**Background**

Children want a small companion that they can talk to, pose and carry on a school bag. We need a pocket talking toy robot with a fixed head and torso, two posable arms and wheels. It listens to short spoken commands, answers aloud, lights its eyes and rolls about on tables and hard floors indoors. The buyer moulds small plastic parts on its own lines, and has no press for two-colour parts. Final assembly is done by hand.

**Goals**

- Roll forward at 0.15 m/s or more, and turn on the spot.
- Survive a child who holds the wheels or pushes the toy backward.
- Swing each arm from hanging to straight up, lift it outward to level, and hold any pose between.
- Keep the eyes hidden until they light up.
- Hang from a doubled cord about 1 mm thick, and take a jerk of 10 N on it.
- Switch fully off by hand.

**Constraints**

- Volume: 200,000 a year.
- Size: at most 95 mm high, 75 mm wide with the arms hanging, and 55 mm deep.
- Mass: at most 75 g, ready to play.
- Supply: one replaceable 1.5 V household cell. A cell put in backward must do no harm.
- Safety: EN 71-1 and EN 62115, for children of three and over. The cell must be reachable only with a tool.
- Assembly: no electrical connection made at final assembly may fit in the wrong place.

## Design

### What 75 g and one cell allow

At the mass limit the toy weighs 0.74 N. With rolling resistance taken as a tenth of that, wheels of 10.5 mm radius need 0.074 × 10.5 = 0.8 mN m, and 136 rpm for 0.15 m/s. The drive is therefore small. The harder loads come from hands: a wheel held still, a push backward, a tug on the cord.

An AAA cell weighs 11.5 g and the finished toy about 65 g. An AA cell of about 23 g would take it to 76.5 g, over the limit. The AAA is up to 44.5 mm long, and the torso is at most 43.8 mm wide inside, so the cell stands upright at the back. There it also puts its weight between the wheels and a tail roller 22 mm behind them.

### Main choices

| Question | Chosen | Set aside, and why |
|---|---|---|
| Body | Front and rear shells, parted through the shoulders | Left and right halves: the seam would run down brow and chest |
| Drive | One motor; a rocker keeps the right wheel turning forward when the motor reverses | Two motors: end to end with their shafts they need 38 mm, and the gear case has 30.3 mm inside |
| Third support | Fixed tail roller | Swivelling castor: needs a pivot and room to sweep |
| Arm pose | O-ring friction on two axes | Detents: hold only set poses |
| Face | Separate bezel, visor, mask and lens | Two-colour moulding: no press for it |

### One motor, two movements

The motor is a flat can of 8 × 10 × 15 mm. Behind cell and bridge it should give 0.07 mN m at 7,300 rpm. Three spur stages, 10:33, 9:38 and 10:30, reduce this 41.8 times to the left wheel. That gives 175 rpm, or 0.19 m/s. At 70% efficiency the wheels share 0.07 × 41.8 × 0.7 = 2.0 mN m, against the 0.8 needed.

A cross shaft takes the drive to the right side. Its sun gear turns two swing gears on a rocker. Running forward, the rear one meshes with an idler and both wheels turn alike. In reverse the rocker swings 26° and the front one meshes directly with the right axle gear. With one gear fewer in its train that wheel still turns forward while the left one turns back, which should spin the robot. A light drag spring makes the rocker follow the shaft until an arm lands on its stop.

If a child pushes the toy backward, the two sides fight each other. The second gear is therefore free on the cross shaft, and a spring presses its vee groove onto a ridge on the clutch ring. The spring gives about 2.5 N/mm × 1.6 mm = 4 N. The clutch should slip at 3 to 5 mN m, still to be tested. Even a stalled motor brings only 0.24 × 13.9 × 0.79 = 2.6 mN m to it.

The stalled drive could push with 7 / 10.5 = 0.67 N, more than the toy's weight of 0.64 N, so on most floors the tyres slip first. Shafts run in greased moulded seats, at about 0.14 m/s and 0.5 MPa at most; their wear is to be tested.

### Arms that stay put

Each arm is one moulding with a sculpted elbow. It hinges on a 1.4 mm pin in a domed knuckle, whose neck turns in a seat shared by both shells. A 4 × 1 mm O-ring on each axis is squeezed by a fifth. I estimate 12 mN m at the swing and 24 at the hinge. The arm's own weight asks about 0.1.

### A face that hides its eyes

The smoked visor is 1 mm thick and sits on a black mask with eight windows. A lens behind spreads the light of two LEDs. Two screws through the board and the shell's lugs pull the mask onto the bezel's ledge, and so clamp the bezel too.

The headband carries the ear rings, the slide switch and the cord's bar. The bar is 1.4 × 1.2 mm and spans at most 3.8 mm. At 10 N its stress is (10 × 3.8 / 8) / (1.4 × 1.2² / 6) = 14 MPa. Twice that at its sharp ends is still under the 40 MPa or so at which ABS yields. The openings beside the bar, 1.3 × 2.6 mm each, let the doubled cord through.

### Pieces and processes

At 200,000 a year moulds pay for themselves, and most shapes are moulded.

| Pieces | Material | Process | What it asks of the shape |
|---|---|---|---|
| Shells, door, chassis, gearbox cover, headband, bezel, eye mask, ear domes, knuckles, arms, wheels, roller | ABS | Injection moulding | Walls mostly 1.1 to 1.5 mm, draft, 3.5° where mould halves shut in notches |
| Visor, eye lens | PC | Injection moulding | Gates on hidden edges |
| Gears | Acetal | Injection moulding | Gate marks kept off running faces |
| Rocker, clutch ring | PA6 | Injection moulding | A different plastic from the gears they rub on |
| Cross shaft, axles, pins | Steel C10C, nickel plated | Cold heading | Steps and collars; knurls where parts press on |
| Springs | Spring steel | Coiling | Plain round coils |
| Cell contacts | Brass C260 | Stamping | Strip 0.3 mm thick, with barbs |
| Tyres | TPE | Injection moulding | Stretched 0.3 mm on the radius into a groove |
| Microphone sleeve | Silicone | Compression moulding | Drawn off a stepped pin |
| Board | FR4 | Etching and soldering | Two layers, 1 mm |

Motor, switch, 20 mm speaker, microphone, O-rings, screws and connectors are bought.

### Ten leads, four different plugs

The board holds the voice chip, a 3.3 V converter and the motor bridge. Ten 30 AWG leads end in four keyed plugs. A different number of ways alone would not keep them apart, as a small plug can be pushed into one end of a wider socket. So the sound's plug has four open ways, and those of cell, motor and switch have three, of which the third, the second and the first is closed. Each of these three sockets lacks only the pin that would face the closed way. In any other socket a pin stops the plug, and the sound's plug is 1.25 mm too wide for the other three. No lead crosses a moving joint. The switch cuts the converter's supply; without it the motor bridge is shut too. Two ribs stand 0.5 mm in front of the plus contact. The cell's pip reaches past them, and the flat end of a reversed cell does not.

### Closing it from behind

1. Build the cross shaft on the bench, with clutch parts from the left, and rocker and sun gear from the right.
2. Lay the axle gears and idler in the chassis, and press in the wheels' axles. Drop in motor, cross shaft and first gear, then screw the cover on.
3. Fit face, board, speaker and microphone in the front shell. Push the contacts into the rear shell and solder the cell's leads to them.
4. Lay in drive, arms and headband, and connect the plugs.
5. Close the rear shell with four screws.
6. Fit the cell. The door hooks in at its foot and takes one captive screw.

For service, the same four screws open the body.

### Check against the brief

| Target | Verdict |
|---|---|
| 95 × 75 × 55 mm | Met: about 85 high, 65 wide with arms hanging, 46 deep |
| 75 g | Met: about 65 g with the cell |
| 0.15 m/s | Met by calculation: 0.19 m/s; a weak cell is to be tested |
| Forward, and turn on the spot | Forward met. Turning is not yet shown: the wheels turn opposite ways at equal speed, but drag the fixed roller sideways, and the torque and grip for that have to be worked out. It spins one way only and cannot back up straight |
| Wheels held or pushed backward | To be tested, once the stalled motor's heat and the load on the left wheel's gears are worked out |
| Arm travel and pose | Travel met: the swing has no stop, and the hinges lift to 145° or more, where level is 90°; holding by estimate, wear to be tested |
| Hidden eyes | To be tested in daylight |
| Hears commands, answers aloud | Recognition and loudness are to be tested, also with the motor running |
| Cord, 10 N | Bar met at 14 MPa, or 28 at its sharp ends, against about 40; the cemented ears that hold the headband are to be tested |
| Full off by hand | Missed: the switch shuts down logic and motor, but the shut bridge stays on the cell, and its leakage is to be tested. Before release, the switch must be made to cut the cell's whole supply, so it has to be a type for at least 0.7 A instead of 0.5 A, which may need a larger pocket |
| One 1.5 V cell, safe if reversed | Met: one AAA, kept off the plus contact when reversed |
| Cell reached only with a tool | Met: screwed door |
| EN 71-1, EN 62115 | To be tested |
| Connections cannot be swapped | Missed: each of the four plugs enters no socket but its own, but the cell's two contacts fit in each other's place, and only colour and length tell its two soldered leads apart. Before release, each cell contact and its lead must be made to fit only in their own place. How a contact can go in with its lead already on has to be worked out, as the plug passes neither contact's slot |
| 200,000 a year | Suited to the processes chosen; line output to be tested |

The two changes required before release are not yet in the model: it still has the switch that leaves the bridge on the cell, and the cell contacts and leads that can be mixed up.

The weak spots follow from the small size:

- The clutch does not protect the left wheel. A fast push spins the motor through all 41.8:1. If that overloads the teeth, this side needs a clutch too.
- Moves are timed without a sensor, so distances will vary.
- The cord's window cuts a corner off the switch's pocket.
- The cell's two leads must be soldered after the contacts are in the rear shell, which is slower handwork.
- A hanging forearm rests on the fender and leans out about 2°.

design.py (build123d, millimetres) builds the pieces and their assembly, and ends with product, the parts list, where each made piece names the folder of its shop programs. Its other words: bodies: what moves as one, the first standing still; joins: how the copies of a body hold; joints: a tree, each at 0 in the pose drawn; flexible: thin and springy; stops: copies that meet at the end of a range; couples: gears, screws, belts and cables; rolls: how it runs on the floor; cables: drawn only; order: each copy with the way it comes from, and how far; show: about six seconds of the product at work; along: threaded on before the wire is fixed; yearly: how many are made in a year; spec: the ratings, loads, sizes and flows of such a product; drives: what moves each axis. Part 1 of 3:

FILE: design.py
"""Pocket talking toy robot: a two-piece shell with posable arms, on two wheels that one motor drives, and a tail roller."""

import math
from collections import namedtuple
from functools import cache

from build123d import *


# The face looks along -y, +x is the robot's own left, and the shells part in y = 0.
FRONT, REAR = -1, 1
RIGHT, LEFT = SIDES = -1, 1
WALL, REAR_WALL, RIB = 1.4, 1.5, 1.1
DRAFT, RIB_DRAFT, NOTCH_DRAFT = 1, 0.6, 3.5  # the last on the edges of notches, where the mould's halves shut on each other
LEAN, RIB_LEAN, NOTCH_LEAN = (math.tan(math.radians(angle)) for angle in (DRAFT, RIB_DRAFT, NOTCH_DRAFT))
CORNER_R, ROOT_R = 0.6, 0.5  # inside corners between walls, and the roots of ribs
GAP = 0.1  # round covers and in seats
FAR = 30  # reaches beyond the shell

# Head, torso and fenders
HEAD_Z, HEAD_HALF, HEAD_R, HEAD_SET = 61.2, 23.9, 22, 0.5
SKULL = [(-55, 23, 1.95), (-40, 22.4, 1.95), (-25, 22.1, 1.95), (-10, 22.3, 1.9), (5, 23.2, 1.85), (20, 24.4, 1.8), (35, 25.3, 1.75), (50, 25.8, 1.75), (65, 26, 1.8), (80, 26, 1.9)]  # latitude, radius, fullness
FLOOR_Z, SKIRT_R = 8.6, 3.4
TORSO = [  # height, half width, depth to the front and to the rear, fullness of the front and of the rear
    (12, 23.1, 21, 22.2, 3.2, 1.9), (16, 23.2, 21.2, 22.7, 3.2, 1.95), (20, 23.3, 21.3, 23, 3.2, 2.02), (24, 23.2, 21.3, 23.1, 3.2, 2.08), (28, 23, 21.1, 22.8, 3.15, 2.12),
    (32, 22.6, 20.6, 22.2, 3, 2.15), (36, 21.9, 19.7, 21.1, 2.75, 2.15), (40, 20.8, 18.4, 19.6, 2.45, 2.15), (44, 19.1, 16.8, 17.7, 2.2, 2.15), (48, 16.6, 14.8, 15.3, 2, 2.15)]
FENDER_X, FENDER_FULLNESS, FENDER_TAIL, FENDER_WALL = 13.5, 3.8, 0.34, 1.15
FENDER = [(11, 25.6, 20.1), (13.5, 25.6, 20.1), (16, 25.6, 20), (19, 25.5, 19.6), (21.5, 25.1, 18.7), (23.5, 24.6, 17.4), (25.2, 23.9, 15.5), (26.6, 22.9, 12.8), (27.6, 21.2, 9.4)]  # height, x, depth
NECK_BLEND, FENDER_BLEND = 1.2, 2.5
GUSSET, GUSSET_H = [(11, -18.8), (17, -16)], 4  # x and y of its toe at each end; it carries the skirt's wall up into the fender
ARCH_X, ARCH_Z, ARCH_REAR = 16.4, 12.9, 4.7  # the wheel opening; its edges lean from the seam by the notches' draft
BELLY_STEP, SMILE = 0.5, [(0, 23.8), (8.5, 24.4), (14.6, 26.2), (19, 29.2), (21.2, 32)]  # the belly stands proud below this line
LAP, LAP_INSET, LAP_Z = 0.7, 0.72, [(28.5, 32), (48.5, 58), (64.5, 68)]  # the seam is lapped at these heights
SLOTS, SLOT_H, SHUT_OFF = [(42.9, 9.3, -16.2), (40.1, 6.3, -17.3), (37.3, 9.6, -17.1)], 1.1, 3  # height, length and y of the floor; height at the floor; draft

# Face
VISOR = [(0, 73.5), (6.6, 73), (12.7, 71.3), (17.1, 68.2), (19.3, 64), (19.6, 60.5), (18.7, 56.4), (15.9, 52.3), (12.3, 50.6), (8.9, 50.3), (5, 51.1), (2.2, 52.4), (0, 53.2)]
BEZEL = [(0, 75.8), (6.7, 75.3), (13.3, 73.4), (18.3, 69.5), (20.8, 64.7), (21.3, 60.5), (20.3, 55.6), (17, 50.9), (12.8, 48.8), (8.2, 48.3), (3.6, 48.5), (0, 48.7)]
BEZEL_RISE, BEZEL_WEB, BEZEL_LEDGE, LEDGE_HALF = 0.9, 1.1, 0.8, 16.5
FACE_LAND = 0.35  # the bezel sits on this land round the shell's opening
VISOR_GATE_Y, MASK_GATE_Y, FACE_GATE_Z, FACE_GATE_W = -12.2, -11.3, 61.3, 1.6  # visor and eye mask are gated on their right edge, at a recess under the bezel's rim
VISOR_RISE, VISOR_T, MASK_T, MASK_PILOT_Y, MASK_RIM_Y, LENS_T = 0.7, 1, 1, -17.9, -10.4, 1
MASK_BACK = VISOR_RISE - VISOR_T - MASK_T
EYE_X, EYE_Z, EYE_D, EYE_W, EYE_BRIDGE = 9.5, 61.6, 11.2, 1.4, 0.9
LUG_Y, LUG_T, LUG_W = -8.6, 1.2, 6.8  # the lugs that carry visor, board and head screws

# Headband and ears
BAND_RISE, BAND_T, BAND_DEPTH, BAND_SET = 0.8, 1.9, 25, 1
BAND_HALF, BAND_FRONT, BAND_REAR, TAB_HALF, TAB_TIP, TAB_REAR = 15.9, -4.9, 4.4, 11, 9.4, 10.5
STRAP_Y, STRAP_L, STRAP_W, STRAP_BAR, STRAP_WINDOW = -0.9, 9.4, 4, 1.4, 4
PORT_AT, PORT_L, PORT_W = (4.8, 7.3), 7.4, 4
EAR_SEAT, EAR_SEAT_TILT, EAR_BASE_D = (19.3, 71.2), 32, 17.4
EAR_FACE, EAR_TILT, EAR_FACE_D, EAR_BORE = (21.6, 71.7), 20, 14.2, 8.8
DOME_D, DOME_EDGE, DOME_RISE, DOME_STEM, DOME_FLANGE, DOME_HUB = 8.4, -0.3, 1.1, 3.2, 5.2, 7.8
EAR_LIP = 2.9  # from the dome's axis to the lip that it holds down

# Screws: ST 1.7 x 6 thread-forming, cross head
SCREW_D, SCREW_L, SCREW_PITCH, SCREW_HEAD, SCREW_HEAD_H = 1.7, 6, 0.765, 3.2, 1.4
CAPTIVE_NECK, CAPTIVE_L, CAPTIVE_HOLE = 1.2, 1.4, 1.5  # the door's screw is waisted, and its thread keeps it in the door
PILOT, CLEAR, BOSS_D, WELL_D, WELL_WALL, WELL_FLOOR = 1.35, 2, 3.8, 3.6, 0.9, 1.6
POST_D, POST_ROOT_Y = 3.2, -18.3  # the posts behind the chest are cored to their root
HEAD_WELL, TORSO_WELL = (16.6, 0, 62.9), (12.2, -7, 28.6)  # where post and well meet; the torso's wells reach past the seam, to keep the posts behind the chest short
WELLS = [(s * x, y, z) for x, y, z in (HEAD_WELL, TORSO_WELL) for s in SIDES]

# Cell bay and door. The cell is an IEC R03 (AAA), 10.5 x 44.5 at most
CELL_D, CELL_L, CELL_Y, CELL_Z = 10.3, 44.3, 9.1, 16.8
TROUGH_D, BAY_Y = 11, 12
STRIP, CONTACT_W, CONTACT_LEG, CONTACT_TAIL, CONTACT_R = 0.3, 5, 5.6, 5.2, 0.3
CONTACT_BITE, CONTACT_HOLE, CONTACT_HOLE_AT = 0.03, 1, 8.2
TAG_W, TAG_END, TAG_ROOM, TAG_NOTCH_Y = 2.4, 9.4, 1, 6.6  # the solder tag stands free in a notch of the trough's end wall
CONTACT_GRIP = RIB - 2 * CONTACT_BITE
BARB, BARB_AT, BARB_L = 0.3, 1.1, 1.2  # the tail's barbs bite 0.2 into the sides of its window
GUARD = 0.5  # two ribs stand so far before the plus contact: the cell's pip, 0.8 at least, reaches it, and a reversed cell doesn't
CELL_SPRING, SPRING_L = (0.4, 3.6, 4, 6), 3.9  # wire, outside diameter, coils and free length; fitted length
TROUGH_Z = (CELL_Z - SPRING_L - STRIP + CONTACT_BITE, CELL_Z + CELL_L + STRIP - CONTACT_BITE)
DOOR_HALF, DOOR_Z, DOOR_SCREW_Z, DOOR_BOSS_D = 8.2, (10, 65.1), 65.7, 7.2
DOOR_FACE_Y, DOOR_SEAT_Y, DOOR_RIB_Z = 23.6, 17.6, (18, 58)
SCOOP_Y, SCOOP_Z, SCOOP_D = 20.6, 67.9, 6.2
HATCH_HALF, HATCH_Y = 7.5, 13.2  # the floor's notch, which takes the chassis's keys
HOOK_HALF, HOOK_Y, HOOK_T, HOOK_Z, DOOR_FOOT_Y = 4, 17.3, 1.6, 8.8, 20.2  # its narrow end takes the door's hook; the sill behind it is 4 deep and bears 100 N
HOOK_GATE_X, HOOK_GATE_W = 2.8, 1.8  # the door is gated on the hook's tip, over a hollow in the chassis

# Arms. An arm's own x points outward and its z up the arm, from the shoulder pin.
SHOULDER_X, SHOULDER_Z, SOCKET_FACE, SOCKET_D, SOCKET_FLARE = 23.9, 38.8, 21.5, 12.4, 1.7
KNUCKLE_D, KNUCKLE_SLOT, KNUCKLE_BACK, NECK_D, FLANGE_D = 9.5, 2.2, 5.9, 4.2, 7.2
SEAT_X = SHOULDER_X - KNUCKLE_BACK - GAP  # outer face of the rib that carries the knuckle's neck
PIN_D, PIN_HEAD, PIN_HEAD_H, PIN_L, PIN_PLAY = 1.4, 2, 0.6, 8.6, 0.12
# Each shoulder axis rubs on an O-ring, squeezed by a fifth: about 12 mN m at the swing and 24 at the hinge, where the arm's weight asks 0.1
RING_BORE, RING_CORD, RING_ROOM, RING_GROOVE = 4, 1, 0.8, 1.4
SEAT_D, RING_FLOOR = NECK_D + 2 * RING_ROOM, KNUCKLE_SLOT / 2 + GAP / 2 - RING_ROOM
ELBOW_Z, ELBOW_BEND, ELBOW_D = -9, 39, 5.2  # the elbow is sculpted: upper arm, forearm and hand are one moulding
ARM_SPLIT, UPPER_X, UPPER_W, FOREARM_X = 3.3, (0.2, 4.8), 4.4, (0.9, 6.6)
FOREARM = [(1.9, 2.9), (7.6, 4.9), (14.6, 4)]  # along the forearm from the elbow, half width
FINGER_D, FINGER_PITCH, FINGER_BEND, FINGER_TIP, FINGER_CURL = 2.6, 2.7, 16.2, 17.4, 1.1
POSE = {RIGHT: (33, 17), LEFT: (87, 13)}

# Wheels and roller
AXLE_Y, WHEEL_R, TYRE_X, TYRE_W, RIM_R = -7.2, 10.5, 18.95, 3.1, 7.6
TYRE_STRETCH = 0.3  # on the radius, 4%
CAP_R, CAP_X = 9.2, 23.9
AXLE_D, AXLE_STEM, AXLE_X, AXLE_BOSS_D, AXLE_BOSS_X = 2.5, 2, (4.6, 22.2), 4.4, 17.7  # a stepped axle in a long bearing that reaches into the wheel
POINT, LEAD_IN = 0.2, 0.3  # a pin's point, as a share of its diameter, and the chamfer of a bore
ROLLER_Y, ROLLER_R, ROLLER_W, ROLLER_PIN, ROLLER_PIN_L = 14.8, 3.6, 2.8, 2, 6
FORK_X, FORK_R, FORK_ROOF, FORK_SCOOP = (1.55, 4.3), 2.6, 7.8, (3.4, 2.4, 1)  # the scoop behind each cheek: how far out, how high, how deep

# Drive: 10:33, 9:38 and 10:30 give 41.8:1 at the left wheel, and 10:30 through a swing gear the same at the right.
# The teeth are of full depth: contact ratio 1.28 or more as drawn, and 1.1 or more with all play taken up.
# Shafts and pins run greased in moulded seats, at 0.1 m/s and 0.5 MPa at most
Teeth = namedtuple("Teeth", "module count shift thinned")
PRESSURE, ROOT_ROOM, SHIFT = 20, 0.1, 0.38
PINION, FIRST_WHEEL = Teeth(0.3, 10, SHIFT, 0), Teeth(0.3, 33, -SHIFT, 0.07)
FIRST_PINION, SECOND_WHEEL = Teeth(0.3, 9, SHIFT, 0), Teeth(0.3, 38, -SHIFT, 0.07)
OUTPUT, LEFT_WHEEL = Teeth(0.4, 10, SHIFT, 0), Teeth(0.4, 30, -SHIFT, 0.08)
SUN, PLANET, RIGHT_WHEEL = Teeth(0.35, 10, SHIFT, 0), Teeth(0.35, 12, 0.1, 0.05), Teeth(0.35, 30, -SHIFT, 0.07)
CROSS_RISE, IDLER_RISE, ROCKER_TRAVEL = 47, 6.5, 26  # degrees
PLAY, KNURLED = 0.08, 0.01  # running fit, and press fit on a knurl; the crests stand 0.1 over the shaft's size and are drawn plain
GATE_R, GATE_POCKET_D, GATE_POCKET, VESTIGE = 3.2, 1.8, 0.4, 0.5  # the gate's vestige lies below the face of the second gear
GATE_WELL_W = 1  # and in a well of this width in each swing gear
MOTOR_D, MOTOR_FLATS, MOTOR_L, MOTOR_BOSS, MOTOR_SHAFT, MOTOR_SHAFT_L, MOTOR_TAB, MOTOR_TAB_L = 10, 8, 15, 4, 1, 4, 3.3, 1  # the terminals are cut back to this length after soldering
MOTOR_X, MOTOR_Y = 5.1, -9.4
MOTOR_TAIL = MOTOR_X - MOTOR_L
CASE_HALF, CASE_Y, CASE_TOP, CASE_DRUM, CASE_FLOOR, CASE_WAIST = 16.25, (-14.9, 6.3), 22.4, 7.6, 6.2, (3.3, 2.3)
WHEEL_BACK, WHEEL_HUB = CASE_HALF + 0.55, AXLE_BOSS_X + 0.5
BAY_X, BAY_R, STOP_X, GEAR_ROOM = (6.1, CASE_HALF - RIB), 0.8, 11.2, 0.35
KEEL_Z, KEEL_HALF, TAIL_Z, TAIL_HALF, TAIL_Y, DECK_Z = 5.8, 7.5, 6.4, 11, 19.4, FLOOR_Z + GAP / 2
CASE_EAR, CASE_EAR_H, CASE_RIB_X, CASE_RIB_H, CASE_LUG, LEAD_SLOT = (14.2, 7.8), 6.6, 12.5, 7, 1.6, 2
# Where the faces of each gear lie, from the middle of the robot outward; each set floats 0.3 to 0.4 between its walls
PINION_X, FIRST_X, FIRST_END, SECOND_X, OUTPUT_END = (6.3, 8.2), (6.5, 8), (6.3, 15), (8.6, 10.2), 13.3
LEFT_X, RIGHT_X, HUB_X, HUB_D = (10.7, 13), (11.8, 14.1), (6.45, 14.3), 3.6
THRUST_RING, THRUST_PLAY, AXLE_GATE_R = (3.4, 4.4), 0.25, 2.3  # the axle gears bear outward by a ring; the gate lies inside it, on a face that runs 0.9 from the wall
SUN_X, PLANET_X, ROCKER_X, SET_END, SHAFT_END = (11.6, 14.1), (11.7, 14), (7.6, 10.6), 14.9, 16.1
SHAFT_D, SHAFT_TIP, SHAFT_COLLAR, SHAFT_COLLAR_X = 1.5, 1.2, 2.8, (-2.6, -2)
SHOULDER_SINK = LEAD_IN - (SHAFT_D - SHAFT_TIP) / 2  # the shaft's shoulders reach so far into the lead-ins of sun gear and clutch ring, and stop them there
JOURNAL_D, JOURNAL_X, STUD_D, IDLER_PIN_L, COLLAR_D, ROCKER_W, ROCKER_HUB = 1.2, (5.2, 16.2), 1.4, 6, 3.1, 2.6, 3.2
# Springs as wire, outside diameter, coils and free length. The clutch spring presses with 4 N, and the clutch clicks over at 3 to 5 mN m:
# the right wheel needs 0.8 there, and the teeth bear 22. The drag spring presses with 0.17 N, and carries the rocker with 0.04 mN m or more; its weight asks 0.001
CLUTCH_SPRING, DRAG_SPRING = (0.4, 2.5, 11, 12.2), (0.2, 2.6, 10, 6.4)
CLUTCH_LIFT, CLUTCH_RAMP = 0.25, 20

# Electrics: the switch's knob stands out of the head
BOARD_W, BOARD_SPAN, BOARD_R, BOARD_T, BOARD_Y = 28.4, (-13.4, 12), 2, 1, LUG_Y + LUG_T
# Sockets and plugs are Molex PicoBlade 53047 and 51021; each socket as ways, key, middle of its pins on the board, and turn.
# The key is a way that is closed in the plug, and whose pin the socket lacks; in any other socket a pin stops the plug. The sound's plug has no key, but is too wide for the others
SOCKET_PIN, SOCKET_PIN_H = 0.5, 1.5  # the pins' width, and their height over the socket's floor
PLUG_PITCH, SOCKET_END, SOCKET_SPAN, SOCKET_H, SOCKET_WALL, SOCKET_FLOOR, MATED_H, PLUG_GRIP = 1.25, 1.5, (-1.15, 2.05), 4.2, 0.5, 1.75, 5.7, 0.02
SOCKETS = {"cell": (3, 3, (0, -11.2), 0), "motor": (3, 2, (7.8, -11.2), 0), "sound": (4, 0, (-7.4, -11.2), 0), "switch": (3, 1, (4.5, 9.8), 180)}
SPEAKER_Y, SPEAKER_Z, SPEAKER_D, SPEAKER_H = -16.2, 30.6, 20, 4
SPEAKER_RIM, SPEAKER_TRAY, SPEAKER_FLOOR, SPEAKER_CUP, SPEAKER_TAG = 1.6, 2, 14.6, 10, 6.2
THIN_RIB, SPEAKER_SEAT = 0.9, 17.6  # behind a face that shows; the bore of the ring that the speaker is glued on
MIC_AT, MIC_Y, MIC_D, MIC_H, SLEEVE_D, SLEEVE_LIP, SLEEVE_PORT = (2.7, 44.1), -13.9, 4, 1.5, 5.5, 0.8, 2.8
SLEEVE_GRIP = 0.2  # on the diameter, in its pocket and on the microphone
SWITCH_AT, SWITCH_TILT, SWITCH_L, SWITCH_W, SWITCH_H, SWITCH_TRAVEL, KNOB = (-5.6, 1.3, 76.3), 17, 8.5, 3.7, 3.5, 2, (2, 2.4, 5)
SWITCH_PINS, MIC_PITCH, WIRE_D, LEAD_BEND = (-2.5, 0, 2.5), 1.7, 0.7, 2.3
SWITCH_GRIP, SWITCH_POCKET, SWITCH_RIB_X, SWITCH_RIB_H = 0.03, 1.8, 3.7, 11  # the headband's pocket pinches the switch, and two deep ribs of the rear shell take a push on the knob


def toward(origin, distance, angle):
    return origin[0] + distance * math.cos(math.radians(angle)), origin[1] + distance * math.sin(math.radians(angle))


def bearing(a, b):
    return math.degrees(math.atan2(b[1] - a[1], b[0] - a[0]))


def apex(a, from_a, b, from_b):
    """The point at these distances from a and b, left of the line from a to b."""
    base = math.dist(a, b)
    return toward(a, from_a, bearing(a, b) + math.degrees(math.acos((from_a**2 + base**2 - from_b**2) / (2 * from_a * base))))


def involute(angle):
    return math.tan(angle) - angle


def tip_r(gear):
    return gear.module * (gear.count / 2 + 1 + gear.shift)


def centres(a, b):
    """The centre distance of two shifted gears; their backlash comes off the teeth."""
    angle = working = math.radians(PRESSURE)
    for _ in range(6):
        working -= (involute(working) - involute(angle) - 2 * math.tan(angle) * (a.shift + b.shift) / (a.count + b.count)) / math.tan(working) ** 2
    return a.module * (a.count + b.count) / 2 * math.cos(angle) / math.cos(working)


# Shafts, as (y, z)
AXLE = (AXLE_Y, WHEEL_R)
CROSS = toward(AXLE, centres(OUTPUT, LEFT_WHEEL), CROSS_RISE)
FIRST = (CROSS[0] - math.sqrt(centres(FIRST_PINION, SECOND_WHEEL) ** 2 - (CASE_TOP - CROSS[1]) ** 2), CASE_TOP)
MOTOR = (MOTOR_Y, CASE_TOP - math.sqrt(centres(PINION, FIRST_WHEEL) ** 2 - (FIRST[0] - MOTOR_Y) ** 2))
IDLER = toward(AXLE, centres(PLANET, RIGHT_WHEEL), IDLER_RISE)
ROCKER_L = centres(SUN, PLANET)
SWING = apex(CROSS, ROCKER_L, IDLER, centres(PLANET, PLANET))  # running forward, the rear swing gear meshes with the idler
SPIN = apex(AXLE, centres(PLANET, RIGHT_WHEEL), CROSS, ROCKER_L)  # in reverse, the front one comes down here on the right axle gear, and the robot spins
SPIN_LIFTED = toward(CROSS, ROCKER_L, bearing(CROSS, SPIN) - ROCKER_TRAVEL)


# ---------------------------------------------------------------- shapes that several pieces share
def at_x(x):
    """Sketch plane for (y, z)."""
    return Plane.YZ.offset(x)


def at_y(y):
    """Sketch plane for (x, z); it looks to the front."""
    return Plane.XZ.offset(-y)


def at_z(z):
    return Plane.XY.offset(z)


def both(points):
    """An outline from its left half."""
    return [*points, *[(-x, y) for x, y in reversed(points) if x]]


def post(start, end, d, lean=RIB_LEAN):
    """A round post, d across at start, that widens by its draft."""
    way = Vector(end) - Vector(start)
    return Solid.make_cone(d / 2, d / 2 + lean * way.length, way.length, Plane(start, z_dir=way))


def bore(start, end, d):
    way = Vector(end) - Vector(start)
    return Solid.make_cylinder(d / 2, way.length, Plane(start, z_dir=way))


def block(x, y, z):
    return Solid.make_box(abs(x[1] - x[0]), abs(y[1] - y[0]), abs(z[1] - z[0]), Plane((min(x), min(y), min(z))))


def turned(points, plane=Plane.XY):
    """A profile of (r, z), revolved about the plane's z axis."""
    with BuildPart() as part:
        with BuildSketch(Plane.XZ):
            with BuildLine():
                Polyline(*points, close=True)
            make_face()
        revolve(axis=Axis.Z)
    return plane.location * part.part


def section_at(z, half, depth, fullness, side, middle=0):
    """Half a rounded outline. It leans in from the seam for draft, and runs a little past it."""
    points = []
    for k in range(-1, 22):
        c, s = math.cos(k * math.pi / 20), math.sin(k * math.pi / 20)
        r = (abs(c) ** fullness + abs(s) ** fullness) ** (-1 / fullness)
        across, out = (r * c, depth * r * s) if 0 <= k <= 20 else (math.copysign(1, c), depth * s)
        points.append((middle + (half - 1.5 * LEAN * out) * across, side * out, z + LEAN * out))
    return Wire([Edge.make_spline(points, parameters=list(range(len(points)))), Edge.make_line(points[-1], points[0])])


def neighbours(rows):
    return zip([rows[0], *rows], rows, [*rows[1:], rows[-1]])


def torso(inset, side, belly=0):
    rows = [(row[0], *(row[i] - inset * math.hypot(1, (b[i] - a[i]) / (b[0] - a[0])) for i in (1, 2, 3)), *row[4:]) for a, row, b in neighbours(TORSO)]
    r = SKIRT_R - inset
    curl = [(FLOOR_Z + SKIRT_R - r * math.sin(a), *(v - r * (1 - math.cos(a)) for v in rows[0][1:4]), *rows[0][4:]) for a in map(math.radians, (82, 60, 40, 20))]
    if belly:
        return Solid.make_loft([section_at(z - belly / 10, half - belly / 3, front + belly, n, side) for z, half, front, _, n, _ in curl + rows])
    return Solid.make_loft([section_at(z, half, *((front, n) if side == FRONT else (rear, m)), side) for z, half, front, rear, n, m in curl + rows])


def fender(inset, side):
    wires = []
    for a, (z, x, depth), b in neighbours(FENDER):
        slope = math.atan2(a[1] - b[1] + a[2] - b[2], 2 * (b[0] - a[0]))
        depth, fullness = (depth, FENDER_FULLNESS) if side == FRONT else (FENDER_TAIL * depth, 2)
        wires.append(section_at(z - inset * math.sin(slope), x - FENDER_X - inset * math.cos(slope), depth - inset * math.cos(slope), fullness, side, FENDER_X))
    return Solid.make_loft(wires)


@cache
def face(rise):
    """The front of the head, and all surfaces that run parallel to it."""
    with BuildPart() as part:
        with BuildSketch(Plane((0, HEAD_SET, HEAD_Z))):
            Ellipse(HEAD_HALF + rise, HEAD_R + rise)
            split(bisect_by=Plane.XZ, keep=Keep.BOTTOM)
        revolve(axis=Axis((0, HEAD_SET, HEAD_Z), (1, 0, 0)))
    return part.part


def skull(inset):
    rows = [(math.sin(math.radians(latitude)), math.cos(math.radians(latitude)), radius, n) for latitude, radius, n in SKULL]
    return Solid.make_loft([section_at(HEAD_Z + (HEAD_R - inset) * s, (HEAD_HALF - inset) * c, (radius - inset) * c, n, REAR) for s, c, radius, n in rows])


def ear_plane(hand, centre, tilt, lean=0):
    way = Vector(hand * math.cos(math.radians(tilt)), lean, math.sin(math.radians(tilt)))
    return Plane((hand * centre[0], 0, centre[1]), x_dir=way.cross(Vector(0, 1, 0)), z_dir=way)


@cache
def hull(inset, side):
    """One half of head, torso and fenders as a solid, this far under the skin and a little past the seam. The head is flat under the ear rings; neck and fenders are blended."""
    with BuildPart() as part:
        add(face(-inset) if side == FRONT else skull(inset))
        for hand in SIDES:
            split(bisect_by=ear_plane(hand, EAR_SEAT, EAR_SEAT_TILT, side * LEAN).offset(-inset), keep=Keep.BOTTOM)
        add(torso(inset, side))
        left = fender(inset * FENDER_WALL / WALL, side)
        add([left, left.mirror(Plane.YZ)])
        split(bisect_by=at_y(LAP + 2 * GAP) if side == FRONT else at_y(-2 * GAP).reverse(), keep=Keep.TOP)
        fillet(part.edges().filter_by(lambda edge: SHOULDER_Z < edge.bounding_box().min.Z < edge.bounding_box().max.Z < TORSO[-1][0]), NECK_BLEND + inset)
        if not inset:
            fillet(part.edges().filter_by(lambda edge: FENDER[-4][0] < edge.bounding_box().max.Z < FENDER[-1][0] + 1 and edge.bounding_box().size.Y > 1), FENDER_BLEND)
    return part.part


def face_outline(half, grow, y):
    """A face outline at this depth, grown all round. It narrows to the rear by its draft."""
    points, out = both(half), grow + LEAN * (-HEAD_R / 2 - y)
    grown = [toward(p, out, bearing(a, b) + 90) for a, p, b in zip([points[-1], *points], points, [*points[1:], points[0]])]
    spacing = [0]
    for p, q in zip(points, [*points[1:], points[0]]):
        spacing.append(spacing[-1] + math.dist(p, q))
    return Edge.make_spline([(x, y, z) for x, z in grown], periodic=True, parameters=spacing)


def funnel(half, grow=0, to=0):
    """A prism of a face outline, from before the face back to y = to."""
    return Solid.make_loft([Wire([face_outline(half, grow, y)]) for y in (-FAR, to)], ruled=True)


@cache
def face_seat():
    """A cone from the head's centre. It cuts the edge of the face opening square to the skin, and so makes the bezel's land."""
    centre, outline, rays = Vector(0, HEAD_SET, HEAD_Z), face_outline(VISOR, BEZEL_WEB + GAP + FACE_LAND, -HEAD_R / 2), []
    for k in range(40):
        x, _, z = outline @ (k / 40) - centre
        rays.append(Vector(x, -HEAD_R * math.sqrt(1 - (x / HEAD_HALF) ** 2 - (z / HEAD_R) ** 2), z))
    return Solid.make_loft([Wire([Edge.make_spline([centre + ray * (y - HEAD_SET) / ray.Y for ray in rays], periodic=True, parameters=list(range(len(rays) + 1)))]) for y in (-HEAD_R - 2, BOARD_Y)], ruled=True)


def band_plan(grow, lean=LEAN):
    """The headband seen from above, as a prism through the top of the head. Its ends, under the ear rings, lean from the seam."""
    end = BAND_HALF - GAP
    with BuildPart() as part:
        with BuildSketch(at_z(EAR_SEAT[1] + 2)) as plan:
            Polygon(*both([(end, BAND_FRONT), (end - lean * BAND_FRONT, 0), (end, BAND_REAR), (TAB_HALF, BAND_REAR), (TAB_TIP, TAB_REAR)]), align=None)
            fillet(plan.vertices().filter_by_position(Axis.X, -TAB_HALF - GAP, TAB_HALF + GAP), 2)
            if grow:
                offset(amount=grow, kind=Kind.INTERSECTION)
        extrude(amount=FAR)
    return part.part


def switch_place():
    return Location(SWITCH_AT, (0, -SWITCH_TILT, 0))


# ---------------------------------------------------------------- shells
def shoulder_plane(hand):
    return Plane((0, 0, SHOULDER_Z), x_dir=(0, 1, 0), z_dir=(hand, 0, 0))


def hatch():
    """The left edge of the floor's notch: wide for the chassis's keys, then narrow for the door's hook."""
    keys, hook, start = HATCH_HALF + GAP / 2, HOOK_HALF + GAP / 2, CASE_Y[1] + GAP
    return [(keys + NOTCH_LEAN * (HATCH_Y - start), start), (keys, HATCH_Y), (hook + NOTCH_LEAN * (HOOK_Y - HATCH_Y), HATCH_Y), (hook, HOOK_Y)]


def arch_corner():
    """Where the left wheel opening's front edge leaves the floor's notch."""
    return ARCH_X - 2 * GAP, CASE_Y[0] - 2 * GAP


@cache
def seam_notches():
    """What the seam passes through: headband, ear stems, shoulder sockets, wheel arches and the floor's notch for the drive."""
    notches = [band_plan(GAP, NOTCH_LEAN)]
    socket = KNUCKLE_D / 2 + 0.2
    for hand in SIDES:
        ear = ear_plane(hand, EAR_FACE, EAR_TILT)
        notches.append(bore(ear.offset(-6).origin, ear.offset(FAR).origin, DOME_STEM + 2 * GAP))
        notches.append(turned([(0, SEAT_X - 3), (SEAT_D / 2, SEAT_X - 3), (SEAT_D / 2, SEAT_X), (socket, SEAT_X - GAP), (socket, 2 * FAR), (0, 2 * FAR)], shoulder_plane(hand)))
    with BuildPart() as underside:
        with BuildSketch(at_z(-FAR)):
            front = arch_corner()
            Polygon(*both([front, (front[0] + NOTCH_LEAN * (FAR + front[1]), -FAR), (2 * FAR, -FAR), (2 * FAR, ARCH_REAR), (ARCH_X + 0.4, ARCH_REAR), (ARCH_X + GAP, CASE_Y[1] + GAP), *hatch()]), align=None)
        extrude(amount=2 * FAR)
        with BuildSketch(at_x(0)):
            Polygon(*[(y, ARCH_Z - NOTCH_LEAN * abs(y)) for y in (-FAR, 0, ARCH_REAR)], (CASE_Y[1] + 1, FLOOR_Z + 2), (FAR, FLOOR_Z + 2), (FAR, 2 * FAR), (-FAR, 2 * FAR), align=None)
        extrude(amount=2 * FAR, both=True, mode=Mode.SUBTRACT)
    return [*notches, underside.part]


def shoulder_fittings(side):
    """The bosses round the knuckles, which flare up to the neck, and the ribs that carry their necks; a web ties each rib's foot to the wall."""
    bosses, ribs = [], []
    for hand in SIDES:
        boss = turned([(0, SEAT_X - 2), (SOCKET_D / 2 + SOCKET_FLARE, SEAT_X - 2), (SOCKET_D / 2, SOCKET_FACE - GAP), (0, SOCKET_FACE + GAP)], shoulder_plane(hand))
        bosses.append(boss.fillet(0.7, [boss.edges().filter_by(GeomType.CIRCLE).sort_by(Axis.X)[-1 if hand == LEFT else 0]]))
        with BuildPart() as rib:
            with BuildSketch(at_y(0)):
                with Locations((hand * (SEAT_X - GAP - WALL / 2), SHOULDER_Z - SOCKET_D / 2)):
                    Rectangle(WALL, SOCKET_D + 1, align=(Align.CENTER, Align.MIN))
                with Locations((hand * SOCKET_FACE, SHOULDER_Z - SOCKET_D / 2)):
                    Rectangle(2 * (SOCKET_FACE - SEAT_X + WALL / 2), RIB - 2 * GAP, align=(Align.CENTER, Align.MIN))
            extrude(amount=-side * FAR / 2, taper=-RIB_DRAFT)
        ribs.append(rib.part)
    return bosses, ribs


@cache
def chest_slots():
    """Three slots. The top one is blind but for the microphone's port, the middle one is blind, and the lowest lets the sound out round a bridge."""
    with BuildPart() as slots:
        for z, length, floor in SLOTS:
            with BuildSketch(at_y(floor)):
                with Locations((0, z)):
                    SlotOverall(length, SLOT_H)
            extrude(amount=FAR / 6, taper=-SHUT_OFF)
        with BuildSketch(at_y(MIC_Y - WALL)):
            with Locations((MIC_AT[0], SLOTS[0][0])):
                SlotOverall(2.6, SLOT_H - GAP)
        extrude(amount=WALL)
    return slots.part


def speaker_seat():
    """A thin ring to glue the speaker's rim on, and four ribs that centre it."""
    centre = (0, SPEAKER_Z)
    with BuildPart() as seat:
        add(post((0, SPEAKER_Y, SPEAKER_Z), (0, -FAR, SPEAKER_Z), SPEAKER_SEAT + 2 * THIN_RIB))
        with BuildSketch(at_y(SPEAKER_Y + 1)):
            with Locations(centre):
                with PolarLocations(SPEAKER_D / 2, 4, 45):
                    Rectangle(2 * RIB, THIN_RIB)
        extrude(amount=FAR / 3, taper=-RIB_DRAFT)
        add(post((0, SPEAKER_Y + 2, SPEAKER_Z), (0, -FAR, SPEAKER_Z), SPEAKER_SEAT, -RIB_LEAN), mode=Mode.SUBTRACT)
        add(post((0, SPEAKER_Y, SPEAKER_Z), (0, SPEAKER_Y + 2, SPEAKER_Z), SPEAKER_D + 2 * GAP, 0.2), mode=Mode.SUBTRACT)
    return seat.part


def skirt_gussets():
    """A wedge inside each fender's foot keeps the wall whole where the skirt curls away under it. It ends flush with the wheel opening."""
    foot = FENDER[0][0]
    with BuildPart() as gussets:
        for x, y in GUSSET:
            with BuildSketch(at_x(x)):
                Polygon((y, foot), (y - GUSSET_H, foot + GUSSET_H), (y - GUSSET_H, foot), align=None)
        loft(ruled=True)
        split(bisect_by=Plane((*arch_corner(), 0), z_dir=(1, NOTCH_LEAN, 0)), keep=Keep.BOTTOM)
        mirror(about=Plane.YZ)
    return gussets.part


def laps(grow):
    """The tongues of the front shell's seam, before it is hollowed; grown, the rear shell's rebates."""
    return [hull(LAP_INSET - grow, FRONT) & block((-FAR, FAR), (-grow, LAP + grow), (low - grow, high + grow)) for low, high in LAP_Z]


def make_front_shell():
    bosses, seat_ribs = shoulder_fittings(FRONT)
    with BuildPart() as belly:
        add(torso(0, FRONT, BELLY_STEP))
        with BuildSketch(at_y(-FAR / 5)):
            with BuildLine():
                edge = Spline(*[(-x, z) for x, z in reversed(SMILE[1:])], *SMILE)
                Polyline(edge @ 1, (ARCH_X + 3, 0), (-ARCH_X - 3, 0), edge @ 0)
            make_face()
        extrude(amount=FAR, mode=Mode.INTERSECT)
    with BuildPart() as inside:
        add(seat_ribs)
        add([post((x, y, z), (x, -FAR, z), POST_D) for x, y, z in WELLS[2:]])
        add([speaker_seat(), skirt_gussets()])
        add(post((MIC_AT[0], MIC_Y + SLEEVE_LIP + MIC_H, MIC_AT[1]), (MIC_AT[0], SPEAKER_Y - 1, MIC_AT[1]), SLEEVE_D + 1.8, 2 * LEAN))  # microphone pocket
        for (z, length, floor), height, thick in zip(SLOTS, (SLOT_H + 2, SLOT_H + 1.6, SLOT_H - GAP), (RIB, RIB, THIN_RIB)):  # the floors of the blind slots, and the bridge
            with BuildSketch(at_y(floor + thick)):
                with Locations((0, z)):
                    Rectangle(length + 2, height)
            extrude(amount=3)
        with BuildSketch(at_y(CASE_Y[0] - GAP)):  # forked ribs take the lugs of the drive
            with Locations(*[(s * CASE_RIB_X, CASE_TOP) for s in SIDES]):
                Rectangle(RIB, CASE_RIB_H)
        extrude(amount=FAR / 3, taper=-RIB_DRAFT)
        add([block((s * (CASE_RIB_X - 1), s * (CASE_RIB_X + 1)), (CASE_Y[0] - CASE_LUG - GAP, 0), (CASE_TOP - RIB - GAP / 2, CASE_TOP + RIB + GAP / 2)) for s in SIDES], mode=Mode.SUBTRACT)
    with BuildPart() as lugs:
        with BuildSketch(at_y(BOARD_Y)):
            with Locations(*[(s * (EYE_X + FAR / 2 - LUG_W / 2 + 0.6), (EYE_Z + HEAD_WELL[2]) / 2) for s in SIDES]):
                SlotOverall(FAR, LUG_W)
        extrude(amount=LUG_T)
        add([post((x, y, z), (x, BOARD_Y, z), BOSS_D - 0.2, 1.5 * LEAN) for x, y, z in WELLS[:2]])
        add([bore((s * EYE_X, 0, EYE_Z), (s * EYE_X, -FAR, EYE_Z), CLEAR) for s in SIDES], mode=Mode.SUBTRACT)
        add(face(-WALL / 2), mode=Mode.INTERSECT)
    with BuildPart() as shell:
        add([hull(0, FRONT), belly.part, *bosses])
        split(bisect_by=Plane.XZ, keep=Keep.TOP)
        add(laps(0))
        add(hull(WALL, FRONT) - inside.part, mode=Mode.SUBTRACT)
        add([*seam_notches(), funnel(VISOR, BEZEL_WEB + GAP, BOARD_Y + 1), chest_slots()], mode=Mode.SUBTRACT)
        add(face_seat() - face(-WALL + GAP), mode=Mode.SUBTRACT)
        add(lugs.part)
        add(turned([(0, -WALL), (MIC_D / 2 - GAP, -WALL), (MIC_D / 2 - GAP, 0), (SLEEVE_D / 2 - GAP, 0), (SLEEVE_D / 2 + 0.02, 5), (0, 5)], Plane((MIC_AT[0], MIC_Y, MIC_AT[1]), z_dir=(0, 1, 0))), mode=Mode.SUBTRACT)
        add([post((x, y, z), (x, POST_ROOT_Y if y else WELL_FLOOR - SCREW_L - 1, z), PILOT + GAP / 2, -RIB_LEAN) for x, y, z in WELLS], mode=Mode.SUBTRACT)
    return shell.part


def door_prism(grow, start=BAY_Y, foot=DOOR_Z[0]):
    """The door's outline, grown all round, from start out through the back. It is rounded where it starts, at the bay's floor."""
    with BuildPart() as part:
        with BuildSketch(Plane((0, start, 0), x_dir=(-1, 0, 0), z_dir=(0, 1, 0))):
            with Locations((0, (foot + DOOR_Z[1]) / 2)):
                RectangleRounded(2 * (DOOR_HALF + grow), DOOR_Z[1] - foot + 2 * grow, 0.6 + grow)
            with Locations((0, DOOR_SCREW_Z)):
                Circle(DOOR_BOSS_D / 2 + grow)
        extrude(amount=FAR / 2, taper=-RIB_DRAFT)
        fillet(part.faces().sort_by(Axis.Y)[0].edges(), ROOT_R + grow)
    return part.part


def trough(grow):
    """The cell's channel, grown all round."""
    r, low, high = TROUGH_D / 2 + grow, TROUGH_Z[0] - grow, TROUGH_Z[1] + grow
    rise, top = RIB_LEAN * (BAY_Y - CELL_Y), BAY_Y + 1
    with BuildPart() as part:
        with BuildSketch(at_z(low - 1)):
            with BuildLine():
                ThreePointArc((-r, CELL_Y), (0, CELL_Y - r), (r, CELL_Y))
                Polyline((r, CELL_Y), (r + GAP, top), (-r - GAP, top), (-r, CELL_Y))
            make_face()
        extrude(amount=high - low + 2)
        with BuildSketch(at_x(0)):
            Polygon((CELL_Y - 3 * (BAY_Y - CELL_Y), low + 3 * rise), (CELL_Y + 2 * (BAY_Y - CELL_Y), low - 2 * rise), (CELL_Y + 2 * (BAY_Y - CELL_Y), high + 2 * rise), (CELL_Y - 3 * (BAY_Y - CELL_Y), high - 3 * rise), align=None)
        extrude(amount=FAR, both=True, mode=Mode.INTERSECT)
    return part.part


def wells(grow):
    """The screws' wells; grown by their wall, the tubes round them."""
    return [post((x, y + WELL_FLOOR * (1 - grow / WELL_WALL), z), (x, FAR, z), WELL_D + 2 * grow) for x, y, z in WELLS]


@cache
def switch_ribs():
    """Two deep ribs slide under the switch's ends as the shell closes, and a web keeps them upright."""
    nose = -SWITCH_W / 2
    with BuildPart() as ribs:
        with BuildSketch(at_y(nose)):
            with Locations(*[(s * SWITCH_RIB_X, -GAP) for s in SIDES]):
                Rectangle(THIN_RIB, SWITCH_RIB_H, align=(Align.CENTER, Align.MAX))
        extrude(amount=-FAR, taper=-RIB_DRAFT)
        with BuildSketch(at_y(-nose + 1)):
            with Locations((0, -SWITCH_RIB_H / 2)):
                Rectangle(2 * SWITCH_RIB_X, THIN_RIB)
        extrude(amount=-FAR, taper=-RIB_DRAFT)
        fillet(ribs.edges(Select.NEW).filter_by(lambda edge: edge.length > FAR / 2), THIN_RIB)
        with BuildSketch(at_x(0)):  # lead-in
            Polygon((nose - 1, -1.2), (nose + 2, 0.3), (nose - 1, 0.3), align=None)
        extrude(amount=FAR, both=True, mode=Mode.SUBTRACT)
    return (switch_place() * ribs.part) & skull(WALL / 2) + block((-FAR / 2, FAR / 2), (-FAR, 0), (HEAD_Z, HEAD_Z + HEAD_R))


def tag_notches():
    """The trough's end walls are cut back round the contacts' solder tags."""
    notches, half = [], TAG_W / 2 + TAG_ROOM
    for z, out in zip(TROUGH_Z, (-1, 1)):
        with BuildPart() as notch:
            with BuildSketch(at_y(TAG_NOTCH_Y)):
                with Locations((0, z + out * (RIB - 0.3))):
                    Rectangle(2 * half, 2 * RIB)
            extrude(amount=TAG_NOTCH_Y - 1, taper=-SHUT_OFF)
        notches.append(notch.part)
    return notches


def drive_ribs():
    """Two stepped ribs carry the ears of the drive."""
    with BuildPart() as ribs:
        with BuildSketch(at_y(CASE_EAR[1] - 1)):
            with Locations(*[(s * CASE_EAR[0], FLOOR_Z) for s in SIDES]):
                Rectangle(RIB, CASE_TOP - FLOOR_Z - 3, align=(Align.CENTER, Align.MIN))
        extrude(amount=-FAR * 0.6, taper=-RIB_DRAFT)
        add(block((-FAR, FAR), (CASE_EAR[1] - 1.5, CASE_EAR[1] + BOSS_D / 2 + GAP), (CASE_TOP - CASE_EAR_H - GAP / 2, CASE_TOP)), mode=Mode.SUBTRACT)
    return ribs.part


def rear_room():
    """The hollow of the rear shell: bay, trough, wells and ribs stand in it on rounded roots."""
    with BuildPart() as round_posts:
        add(hull(REAR_WALL - GAP / 2, REAR))
        for feature in (switch_ribs(), wells(WELL_WALL)):
            add(feature, mode=Mode.SUBTRACT)
            fillet(round_posts.edges(Select.NEW).filter_by(lambda edge: edge.bounding_box().min.Y > CELL_Y), THIN_RIB / 2)
    with BuildPart() as room:
        add(hull(REAR_WALL, REAR))
        add(door_prism(RIB + GAP, BAY_Y - RIB, foot=0), mode=Mode.SUBTRACT)
        fillet(room.edges(Select.NEW), CORNER_R)
        add(trough(RIB), mode=Mode.SUBTRACT)
        fillet(room.edges(Select.NEW).filter_by(lambda edge: edge.length > CELL_L), CORNER_R)
        add(round_posts.part, mode=Mode.INTERSECT)
        add([drive_ribs(), nail_scoop(RIB + GAP), *shoulder_fittings(REAR)[1]], mode=Mode.SUBTRACT)
    return room.part


def make_rear_shell():
    bosses, _ = shoulder_fittings(REAR)
    with BuildPart() as guards:
        with BuildSketch(at_y(BAY_Y - 2 * GAP)):
            with Locations(*[(s * (CONTACT_W / 2 + 2 * GAP + TROUGH_D / 4), CELL_Z + CELL_L - GUARD) for s in SIDES]):
                Rectangle(TROUGH_D / 2, RIB, align=(Align.CENTER, Align.MIN))
        extrude(amount=TROUGH_D, taper=-RIB_DRAFT)
        add(trough(RIB / 2), mode=Mode.INTERSECT)
    with BuildPart() as shell:
        add([hull(0, REAR), *bosses])
        split(bisect_by=Plane.XZ, keep=Keep.BOTTOM)
        add(laps(GAP), mode=Mode.SUBTRACT)
        add([rear_room(), seam_notches()[0]], mode=Mode.SUBTRACT)
        add([switch_ribs(), *[tube & block((-FAR, FAR), (-FAR, 1), (0, FAR * 2)) for tube in wells(WELL_WALL)[2:]]])
        add([*seam_notches()[1:], door_prism(GAP), trough(0), *wells(0), contact_window(), *tag_notches(), nail_scoop(0)], mode=Mode.SUBTRACT)
        add([guards.part, post((0, DOOR_SEAT_Y, DOOR_SCREW_Z), (0, BAY_Y - GAP, DOOR_SCREW_Z), BOSS_D)])
        add([bore((x, y - 1, z), (x, y + WELL_FLOOR + 1, z), CLEAR) for x, y, z in WELLS], mode=Mode.SUBTRACT)
        add(bore((0, FAR, DOOR_SCREW_Z), (0, BAY_Y, DOOR_SCREW_Z), PILOT), mode=Mode.SUBTRACT)
    return shell.part

def contact_window():
    """The contacts' tails pass the bay's floor here, beyond each end of the trough."""
    half = CONTACT_W / 2 + GAP
    return Part() + [block((-half, half), (BAY_Y - RIB - 1, BAY_Y + 1), z) for z in ((TROUGH_Z[1] + RIB + 0.04, TROUGH_Z[1] + RIB + 1), (FLOOR_Z, TROUGH_Z[0] - RIB - 0.04))]


def nail_scoop(grow):
    """A hollow above the door's boss, for a fingernail, grown all round."""
    return post((0, SCOOP_Y - grow, SCOOP_Z), (0, FAR, SCOOP_Z), SCOOP_D + 1.4 * grow, 0.35)


def hook_half(y):
    """The door's hook narrows toward its catch."""
    return HOOK_HALF - NOTCH_LEAN * (DOOR_FOOT_Y - y)


def make_battery_door():
    screw_y = DOOR_SEAT_Y + RIB
    with BuildPart() as inside:
        with BuildSketch(at_y(BAY_Y)):  # ribs along the door's edges stand on the bay's floor
            with Locations(*[(s * DOOR_HALF, sum(DOOR_RIB_Z) / 2) for s in SIDES]):
                Rectangle(2 * RIB, DOOR_RIB_Z[1] - DOOR_RIB_Z[0])
        extrude(amount=-FAR / 2, taper=-RIB_DRAFT)
        with BuildSketch(at_y(CELL_Y + CELL_D / 2 + 0.3)):  # and two across keep the cell down
            with Locations((0, CELL_Z + CELL_L / 4), (0, CELL_Z + CELL_L * 0.85)):
                Rectangle(2 * DOOR_HALF, RIB)
        extrude(amount=-FAR / 2, taper=-RIB_DRAFT)
        fillet(inside.edges(Select.NEW).filter_by(lambda edge: edge.bounding_box().size.Y > FAR / 3), 2 * ROOT_R)
    with BuildPart() as room:
        add(hull(WALL, REAR))
        add(inside.part, mode=Mode.SUBTRACT)
        fillet(room.edges(Select.NEW).filter_by_position(Axis.X, RIB / 2 - DOOR_HALF, DOOR_HALF - RIB / 2), ROOT_R)
    with BuildPart() as door:
        add(hull(0, REAR))
        add(door_prism(0), mode=Mode.INTERSECT)
        add(room.part, mode=Mode.SUBTRACT)
        add([block((-FAR, FAR), (0, DOOR_FOOT_Y), (0, DOOR_Z[0] + 1)), block((-FAR, FAR), (0, FAR), (0, DOOR_Z[0]))], mode=Mode.SUBTRACT)
        add(post((0, DOOR_SEAT_Y, DOOR_SCREW_Z), (0, DOOR_FACE_Y, DOOR_SCREW_Z), DOOR_BOSS_D - 0.4))
        with BuildSketch(at_x(0)):  # the hook behind the floor's sill
            catch, back, sole, top = HOOK_Y - GAP, HOOK_Y - GAP - HOOK_T, DOOR_Z[0], DOOR_Z[0] + HOOK_T
            Polygon((catch, HOOK_Z), (catch, sole), (DOOR_FOOT_Y + 0.8, sole), (DOOR_FOOT_Y + 1.4, top), (back, top - GAP), (back, HOOK_Z + 0.5), (back + 0.5, HOOK_Z), align=None)
        extrude(amount=HOOK_HALF, both=True)
        with BuildSketch(at_z(0)):  # its sides have draft
            for s in SIDES:
                Polygon((s * hook_half(back - 1), back - 1), (s * HOOK_HALF, DOOR_FOOT_Y), (s * (HOOK_HALF + 1), DOOR_FOOT_Y), (s * (HOOK_HALF + 1), back - 1), align=None)
        extrude(amount=top + GAP, mode=Mode.SUBTRACT)
        add(post((0, screw_y, DOOR_SCREW_Z), (0, FAR, DOOR_SCREW_Z), WELL_D), mode=Mode.SUBTRACT)
        add(bore((0, 0, DOOR_SCREW_Z), (0, FAR, DOOR_SCREW_Z), CAPTIVE_HOLE), mode=Mode.SUBTRACT)
    return door.part


# ---------------------------------------------------------------- face and headband
def gate_recess():
    """Room in the bezel's inner wall for the vestiges on the edges of visor and eye mask."""
    edge = max(x for x, _ in VISOR)
    with BuildPart() as recess:
        for y, deep, wide in ((VISOR_GATE_Y - GAP, VESTIGE, 1), (LUG_Y - 0.7, BEZEL_WEB + 0.4, 1.6)):  # behind the land it goes right through the web
            with BuildSketch(at_y(y)):
                with Locations((-edge, FACE_GATE_Z)):
                    RectangleRounded(2 * deep, FACE_GATE_W + wide, 0.3)
            extrude(amount=y - BOARD_Y, taper=-NOTCH_DRAFT)
    return recess.part


def make_bezel():
    ledge = face(MASK_BACK) & block((-LEDGE_HALF, LEDGE_HALF), (-2 * FAR, FAR), (0, 3 * FAR))  # runs along brow and chin, and stops short of the sides
    with BuildPart() as bezel:
        add(face(BEZEL_RISE))
        add(funnel(BEZEL), mode=Mode.INTERSECT)
        add(funnel(VISOR, 0) - ledge, mode=Mode.SUBTRACT)
        crown = max(bezel.faces().filter_by(lambda f: f.inner_wires()), key=lambda f: f.outer_wire().length)
        fillet(crown.edges(), 0.45)
        add(face(0) - funnel(VISOR, BEZEL_WEB) - face_seat(), mode=Mode.SUBTRACT)
        add([face(MASK_BACK - RIB), funnel(VISOR, -BEZEL_LEDGE), gate_recess()], mode=Mode.SUBTRACT)
        split(bisect_by=at_y(LUG_Y - GAP), keep=Keep.TOP)
    return bezel.part


def eye_segments(grow):
    with BuildPart() as part:
        with BuildSketch(at_y(LUG_Y)):
            with Locations(*[(s * EYE_X, EYE_Z) for s in SIDES]):
                Circle(EYE_D / 2 + grow)
                Circle(EYE_D / 2 - EYE_W - grow, mode=Mode.SUBTRACT)
                Rectangle(EYE_D + 1, EYE_BRIDGE - 2 * grow, mode=Mode.SUBTRACT)
                Rectangle(EYE_BRIDGE - 2 * grow, EYE_D + 1, mode=Mode.SUBTRACT)
        extrude(amount=FAR)
    return part.part


def make_visor():
    """One smoked, unbroken pane, cemented by its rim on the eye mask."""
    with BuildPart() as visor:
        add(face(VISOR_RISE))
        add(funnel(VISOR, -GAP), mode=Mode.INTERSECT)
        add(face(VISOR_RISE - VISOR_T), mode=Mode.SUBTRACT)
    return visor.part


def make_eye_mask():
    """Hides the head's inside, and leaves eight windows for the eyes. Its two bosses draw it onto the bezel's ledge."""
    with BuildPart() as room:
        add([face(MASK_BACK), block((-FAR, FAR), (MASK_RIM_Y, 0), (0, 3 * FAR))])
        add([post((s * EYE_X, LUG_Y, EYE_Z), (s * EYE_X, -FAR, EYE_Z), BOSS_D - 0.4) for s in SIDES], mode=Mode.SUBTRACT)
    with BuildPart() as mask:
        add(face(VISOR_RISE - VISOR_T))
        add(funnel(VISOR, -GAP), mode=Mode.INTERSECT)
        add([room.part, eye_segments(0)], mode=Mode.SUBTRACT)
        add([post((s * EYE_X, MASK_PILOT_Y, EYE_Z), (s * EYE_X, 0, EYE_Z), PILOT - 0.15) for s in SIDES], mode=Mode.SUBTRACT)
    return mask.part


def make_eye_lens():
    """Spreads the light of the two LEDs; its eight segments fill the mask's windows."""
    front = MASK_BACK - GAP / 2
    with BuildPart() as room:
        add(face(front - LENS_T))
        add([post((s * EYE_X, LUG_Y - GAP / 2, EYE_Z), (s * EYE_X, -FAR, EYE_Z), BOSS_D + 2.2) for s in SIDES], mode=Mode.SUBTRACT)  # sleeves
    with BuildPart() as lens:
        with BuildSketch(at_y(LUG_Y)):
            with Locations((0, EYE_Z)):
                SlotCenterToCenter(2 * EYE_X, EYE_D + 2)
        extrude(amount=FAR)
        add(face(front), mode=Mode.INTERSECT)
        add(eye_segments(-GAP) & face(VISOR_RISE - VISOR_T - GAP))
        add(room.part, mode=Mode.SUBTRACT)
        add([post((s * EYE_X, LUG_Y, EYE_Z), (s * EYE_X, -FAR, EYE_Z), BOSS_D - GAP) for s in SIDES], mode=Mode.SUBTRACT)
    return lens.part


@cache
def crown(rise):
    """The surface of the headband, and all that run parallel to it."""
    ball = Solid.make_sphere(1, Plane(Plane.ZX.origin, x_dir=(0, 0, -1), z_dir=(1, 0, 0)))
    return Location((0, BAND_SET, HEAD_Z)) * ball.transform_geometry(Matrix([[HEAD_HALF + rise, 0, 0, 0], [0, BAND_DEPTH + rise - BAND_RISE, 0, 0], [0, 0, HEAD_R + rise, 0]]))


def ear_ring(hand):
    outer = ear_plane(hand, EAR_FACE, EAR_TILT)
    with BuildPart() as ring:
        with BuildSketch(ear_plane(hand, EAR_SEAT, EAR_SEAT_TILT)):
            Circle(EAR_BASE_D / 2)
        with BuildSketch(outer):
            Circle(EAR_FACE_D / 2)
        loft(ruled=True)
        with BuildPart(mode=Mode.PRIVATE) as lip:  # lies under the dome's upper edge
            foot = toward(toward(EAR_FACE, ear_stem()[1], EAR_TILT), EAR_LIP, EAR_TILT + 90)
            with BuildSketch(at_y(0)):
                Polygon(*[(hand * x, z) for x, z in (foot, toward(foot, EAR_BORE / 2, EAR_TILT + 90), toward(foot, EAR_BORE / 2, 180))], align=None)
            extrude(amount=EAR_BORE / 2, both=True)
            add(ring.part, mode=Mode.INTERSECT)
        for x, d in ((-6, EAR_BORE - 2 * GAP), (1, EAR_BORE)):  # behind the dome the bore runs level, as its slide does
            with BuildSketch(Plane(outer.origin + (hand * x, 0, 0), outer.x_dir, outer.z_dir)):
                Circle(d / 2)
        loft(ruled=True, mode=Mode.SUBTRACT)
        rim = ring.faces().filter_by(outer)[0]
        fillet(rim.outer_wire().edges(), 1)
        fillet(ring.faces().filter_by(outer)[0].inner_wires()[0].edges(), 0.6)
        add(lip.part)
    return ring.part


def switch_pocket():
    """Four walls under the headband take the switch's top: the long ones pinch it, the short ones take the thumb's push."""
    corners = [(switch_place() * Location((s * SWITCH_L / 2, 0, z))).position for s, z in zip(SIDES, (SWITCH_H, SWITCH_H - SWITCH_POCKET))]
    length, middle, base = corners[1].X - corners[0].X + GAP, (corners[0].X + corners[1].X) / 2, corners[0].Z - SWITCH_POCKET
    with BuildPart() as pocket:
        with BuildSketch(at_z(base)):
            with Locations((middle, SWITCH_AT[1])):
                Rectangle(length + 2 * THIN_RIB, SWITCH_W + 2 * THIN_RIB)
        extrude(amount=FAR / 3, taper=-RIB_DRAFT)
        add(block((middle - length / 2, middle + length / 2), [SWITCH_AT[1] + s * (SWITCH_W - SWITCH_GRIP) / 2 for s in SIDES], (base, base + FAR)), mode=Mode.SUBTRACT)
        with Locations(switch_place() * Location((0, 0, SWITCH_H - SWITCH_POCKET))):
            Box(FAR, FAR, FAR, align=(Align.CENTER, Align.CENTER, Align.MAX), mode=Mode.SUBTRACT)
            Wedge(SWITCH_L + 2 * GAP, LEAD_IN + GAP, SWITCH_W + 2 * LEAD_IN, 0, LEAD_IN + GAP, SWITCH_L + 2 * GAP, SWITCH_W + LEAD_IN - GAP, rotation=(90, 0, 0), align=(Align.CENTER, Align.MIN, Align.CENTER), mode=Mode.SUBTRACT)
        add(crown(BAND_RISE - BAND_T / 2), mode=Mode.INTERSECT)
    return pocket.part


def make_headband():
    top = HEAD_Z + HEAD_R + BAND_RISE
    with BuildPart() as port:  # a raised frame on the rear tab
        with BuildSketch(at_z(HEAD_Z)):
            with Locations(PORT_AT):
                RectangleRounded(PORT_L, PORT_W, 1)
                RectangleRounded(PORT_L - 2, PORT_W - 2.4, 0.4, mode=Mode.SUBTRACT)
        extrude(amount=FAR)
        add(crown(BAND_RISE + 0.3), mode=Mode.INTERSECT)
    with BuildPart() as strap_eye:  # two scoops, and the window under the bar between them; it passes through the corner of the switch's pocket
        with BuildSketch(Plane((0, STRAP_Y, top + 0.7))):
            Ellipse(STRAP_L / 2 + 1.6, STRAP_W / 2)
            split(bisect_by=Plane.XZ, keep=Keep.BOTTOM)
        revolve(axis=Axis((0, STRAP_Y, top + 0.7), (1, 0, 0)), revolution_arc=-180)
        add(block((-STRAP_WINDOW / 2, STRAP_WINDOW / 2), (STRAP_Y - 1.3, STRAP_Y + 1.3), (SWITCH_AT[2], top + 0.7)))
        add(block((-STRAP_BAR / 2, STRAP_BAR / 2), (-FAR, FAR), (top - 1.2, top + 1)), mode=Mode.SUBTRACT)
    with BuildPart() as band:
        add(crown(BAND_RISE))
        add(band_plan(0), mode=Mode.INTERSECT)
        add(port.part)
        add(crown(BAND_RISE - BAND_T), mode=Mode.SUBTRACT)
        knob = (switch_place() * Location((0, 0, SWITCH_H + 2.3))).position
        with BuildSketch(at_z(SWITCH_AT[2])):
            with Locations((knob.X, knob.Y)):
                Rectangle(KNOB[0] + SWITCH_TRAVEL + 1.1, KNOB[1] + 0.4)
        extrude(amount=FAR, mode=Mode.SUBTRACT)
        with Locations(switch_place()):  # two pips stop the switch in its pocket
            with Locations(*[(s * (SWITCH_L / 2 - 0.6), 0, SWITCH_H) for s in SIDES]):
                Cone(0.5, 1, 1.6, align=(Align.CENTER, Align.CENTER, Align.MIN))
        add([switch_pocket(), *[ear_ring(hand) for hand in SIDES]])
        add(strap_eye.part, mode=Mode.SUBTRACT)
    return band.part


def ear_stem():
    """Where the dome's stem begins and ends, inside and outside the shell's wall. z = 0 is the ring's face."""
    tilt = math.radians(EAR_SEAT_TILT - EAR_TILT)
    seat = ear_plane(LEFT, EAR_SEAT, EAR_SEAT_TILT).to_local_coords(ear_plane(LEFT, EAR_FACE, EAR_TILT).origin).Z / -math.cos(tilt)
    return seat - REAR_WALL / math.cos(tilt) - DOME_FLANGE / 2 * math.tan(tilt) - GAP / 2, seat + DOME_HUB / 2 * math.tan(tilt) + GAP / 2


def make_ear_dome():
    """A button on a stem, cemented on the lip in the headband's ring. Its flange is trapped between the shells, and so holds the headband."""
    (flange, hub), crest, rise = ear_stem(), DOME_D / 2 - 0.8, 0.65
    with BuildPart() as dome:
        with BuildSketch(Plane.XZ):
            with BuildLine():
                Polyline((0, DOME_RISE), (0, flange - 1), (DOME_FLANGE / 2, flange - 1), (DOME_FLANGE / 2, flange), (DOME_STEM / 2, flange + 0.05), (DOME_STEM / 2, hub - 0.05),
                         (DOME_FLANGE / 2, hub), (DOME_HUB / 2, hub + 0.03), (DOME_D / 2, DOME_EDGE))
                ThreePointArc((DOME_D / 2, DOME_EDGE), (DOME_D / 2 - 0.25, 0.15), (crest, DOME_RISE - rise))
                RadiusArc((crest, DOME_RISE - rise), (0, DOME_RISE), -(crest**2 + rise**2) / (2 * rise))
            make_face()
        revolve(axis=Axis.Z)
    return dome.part
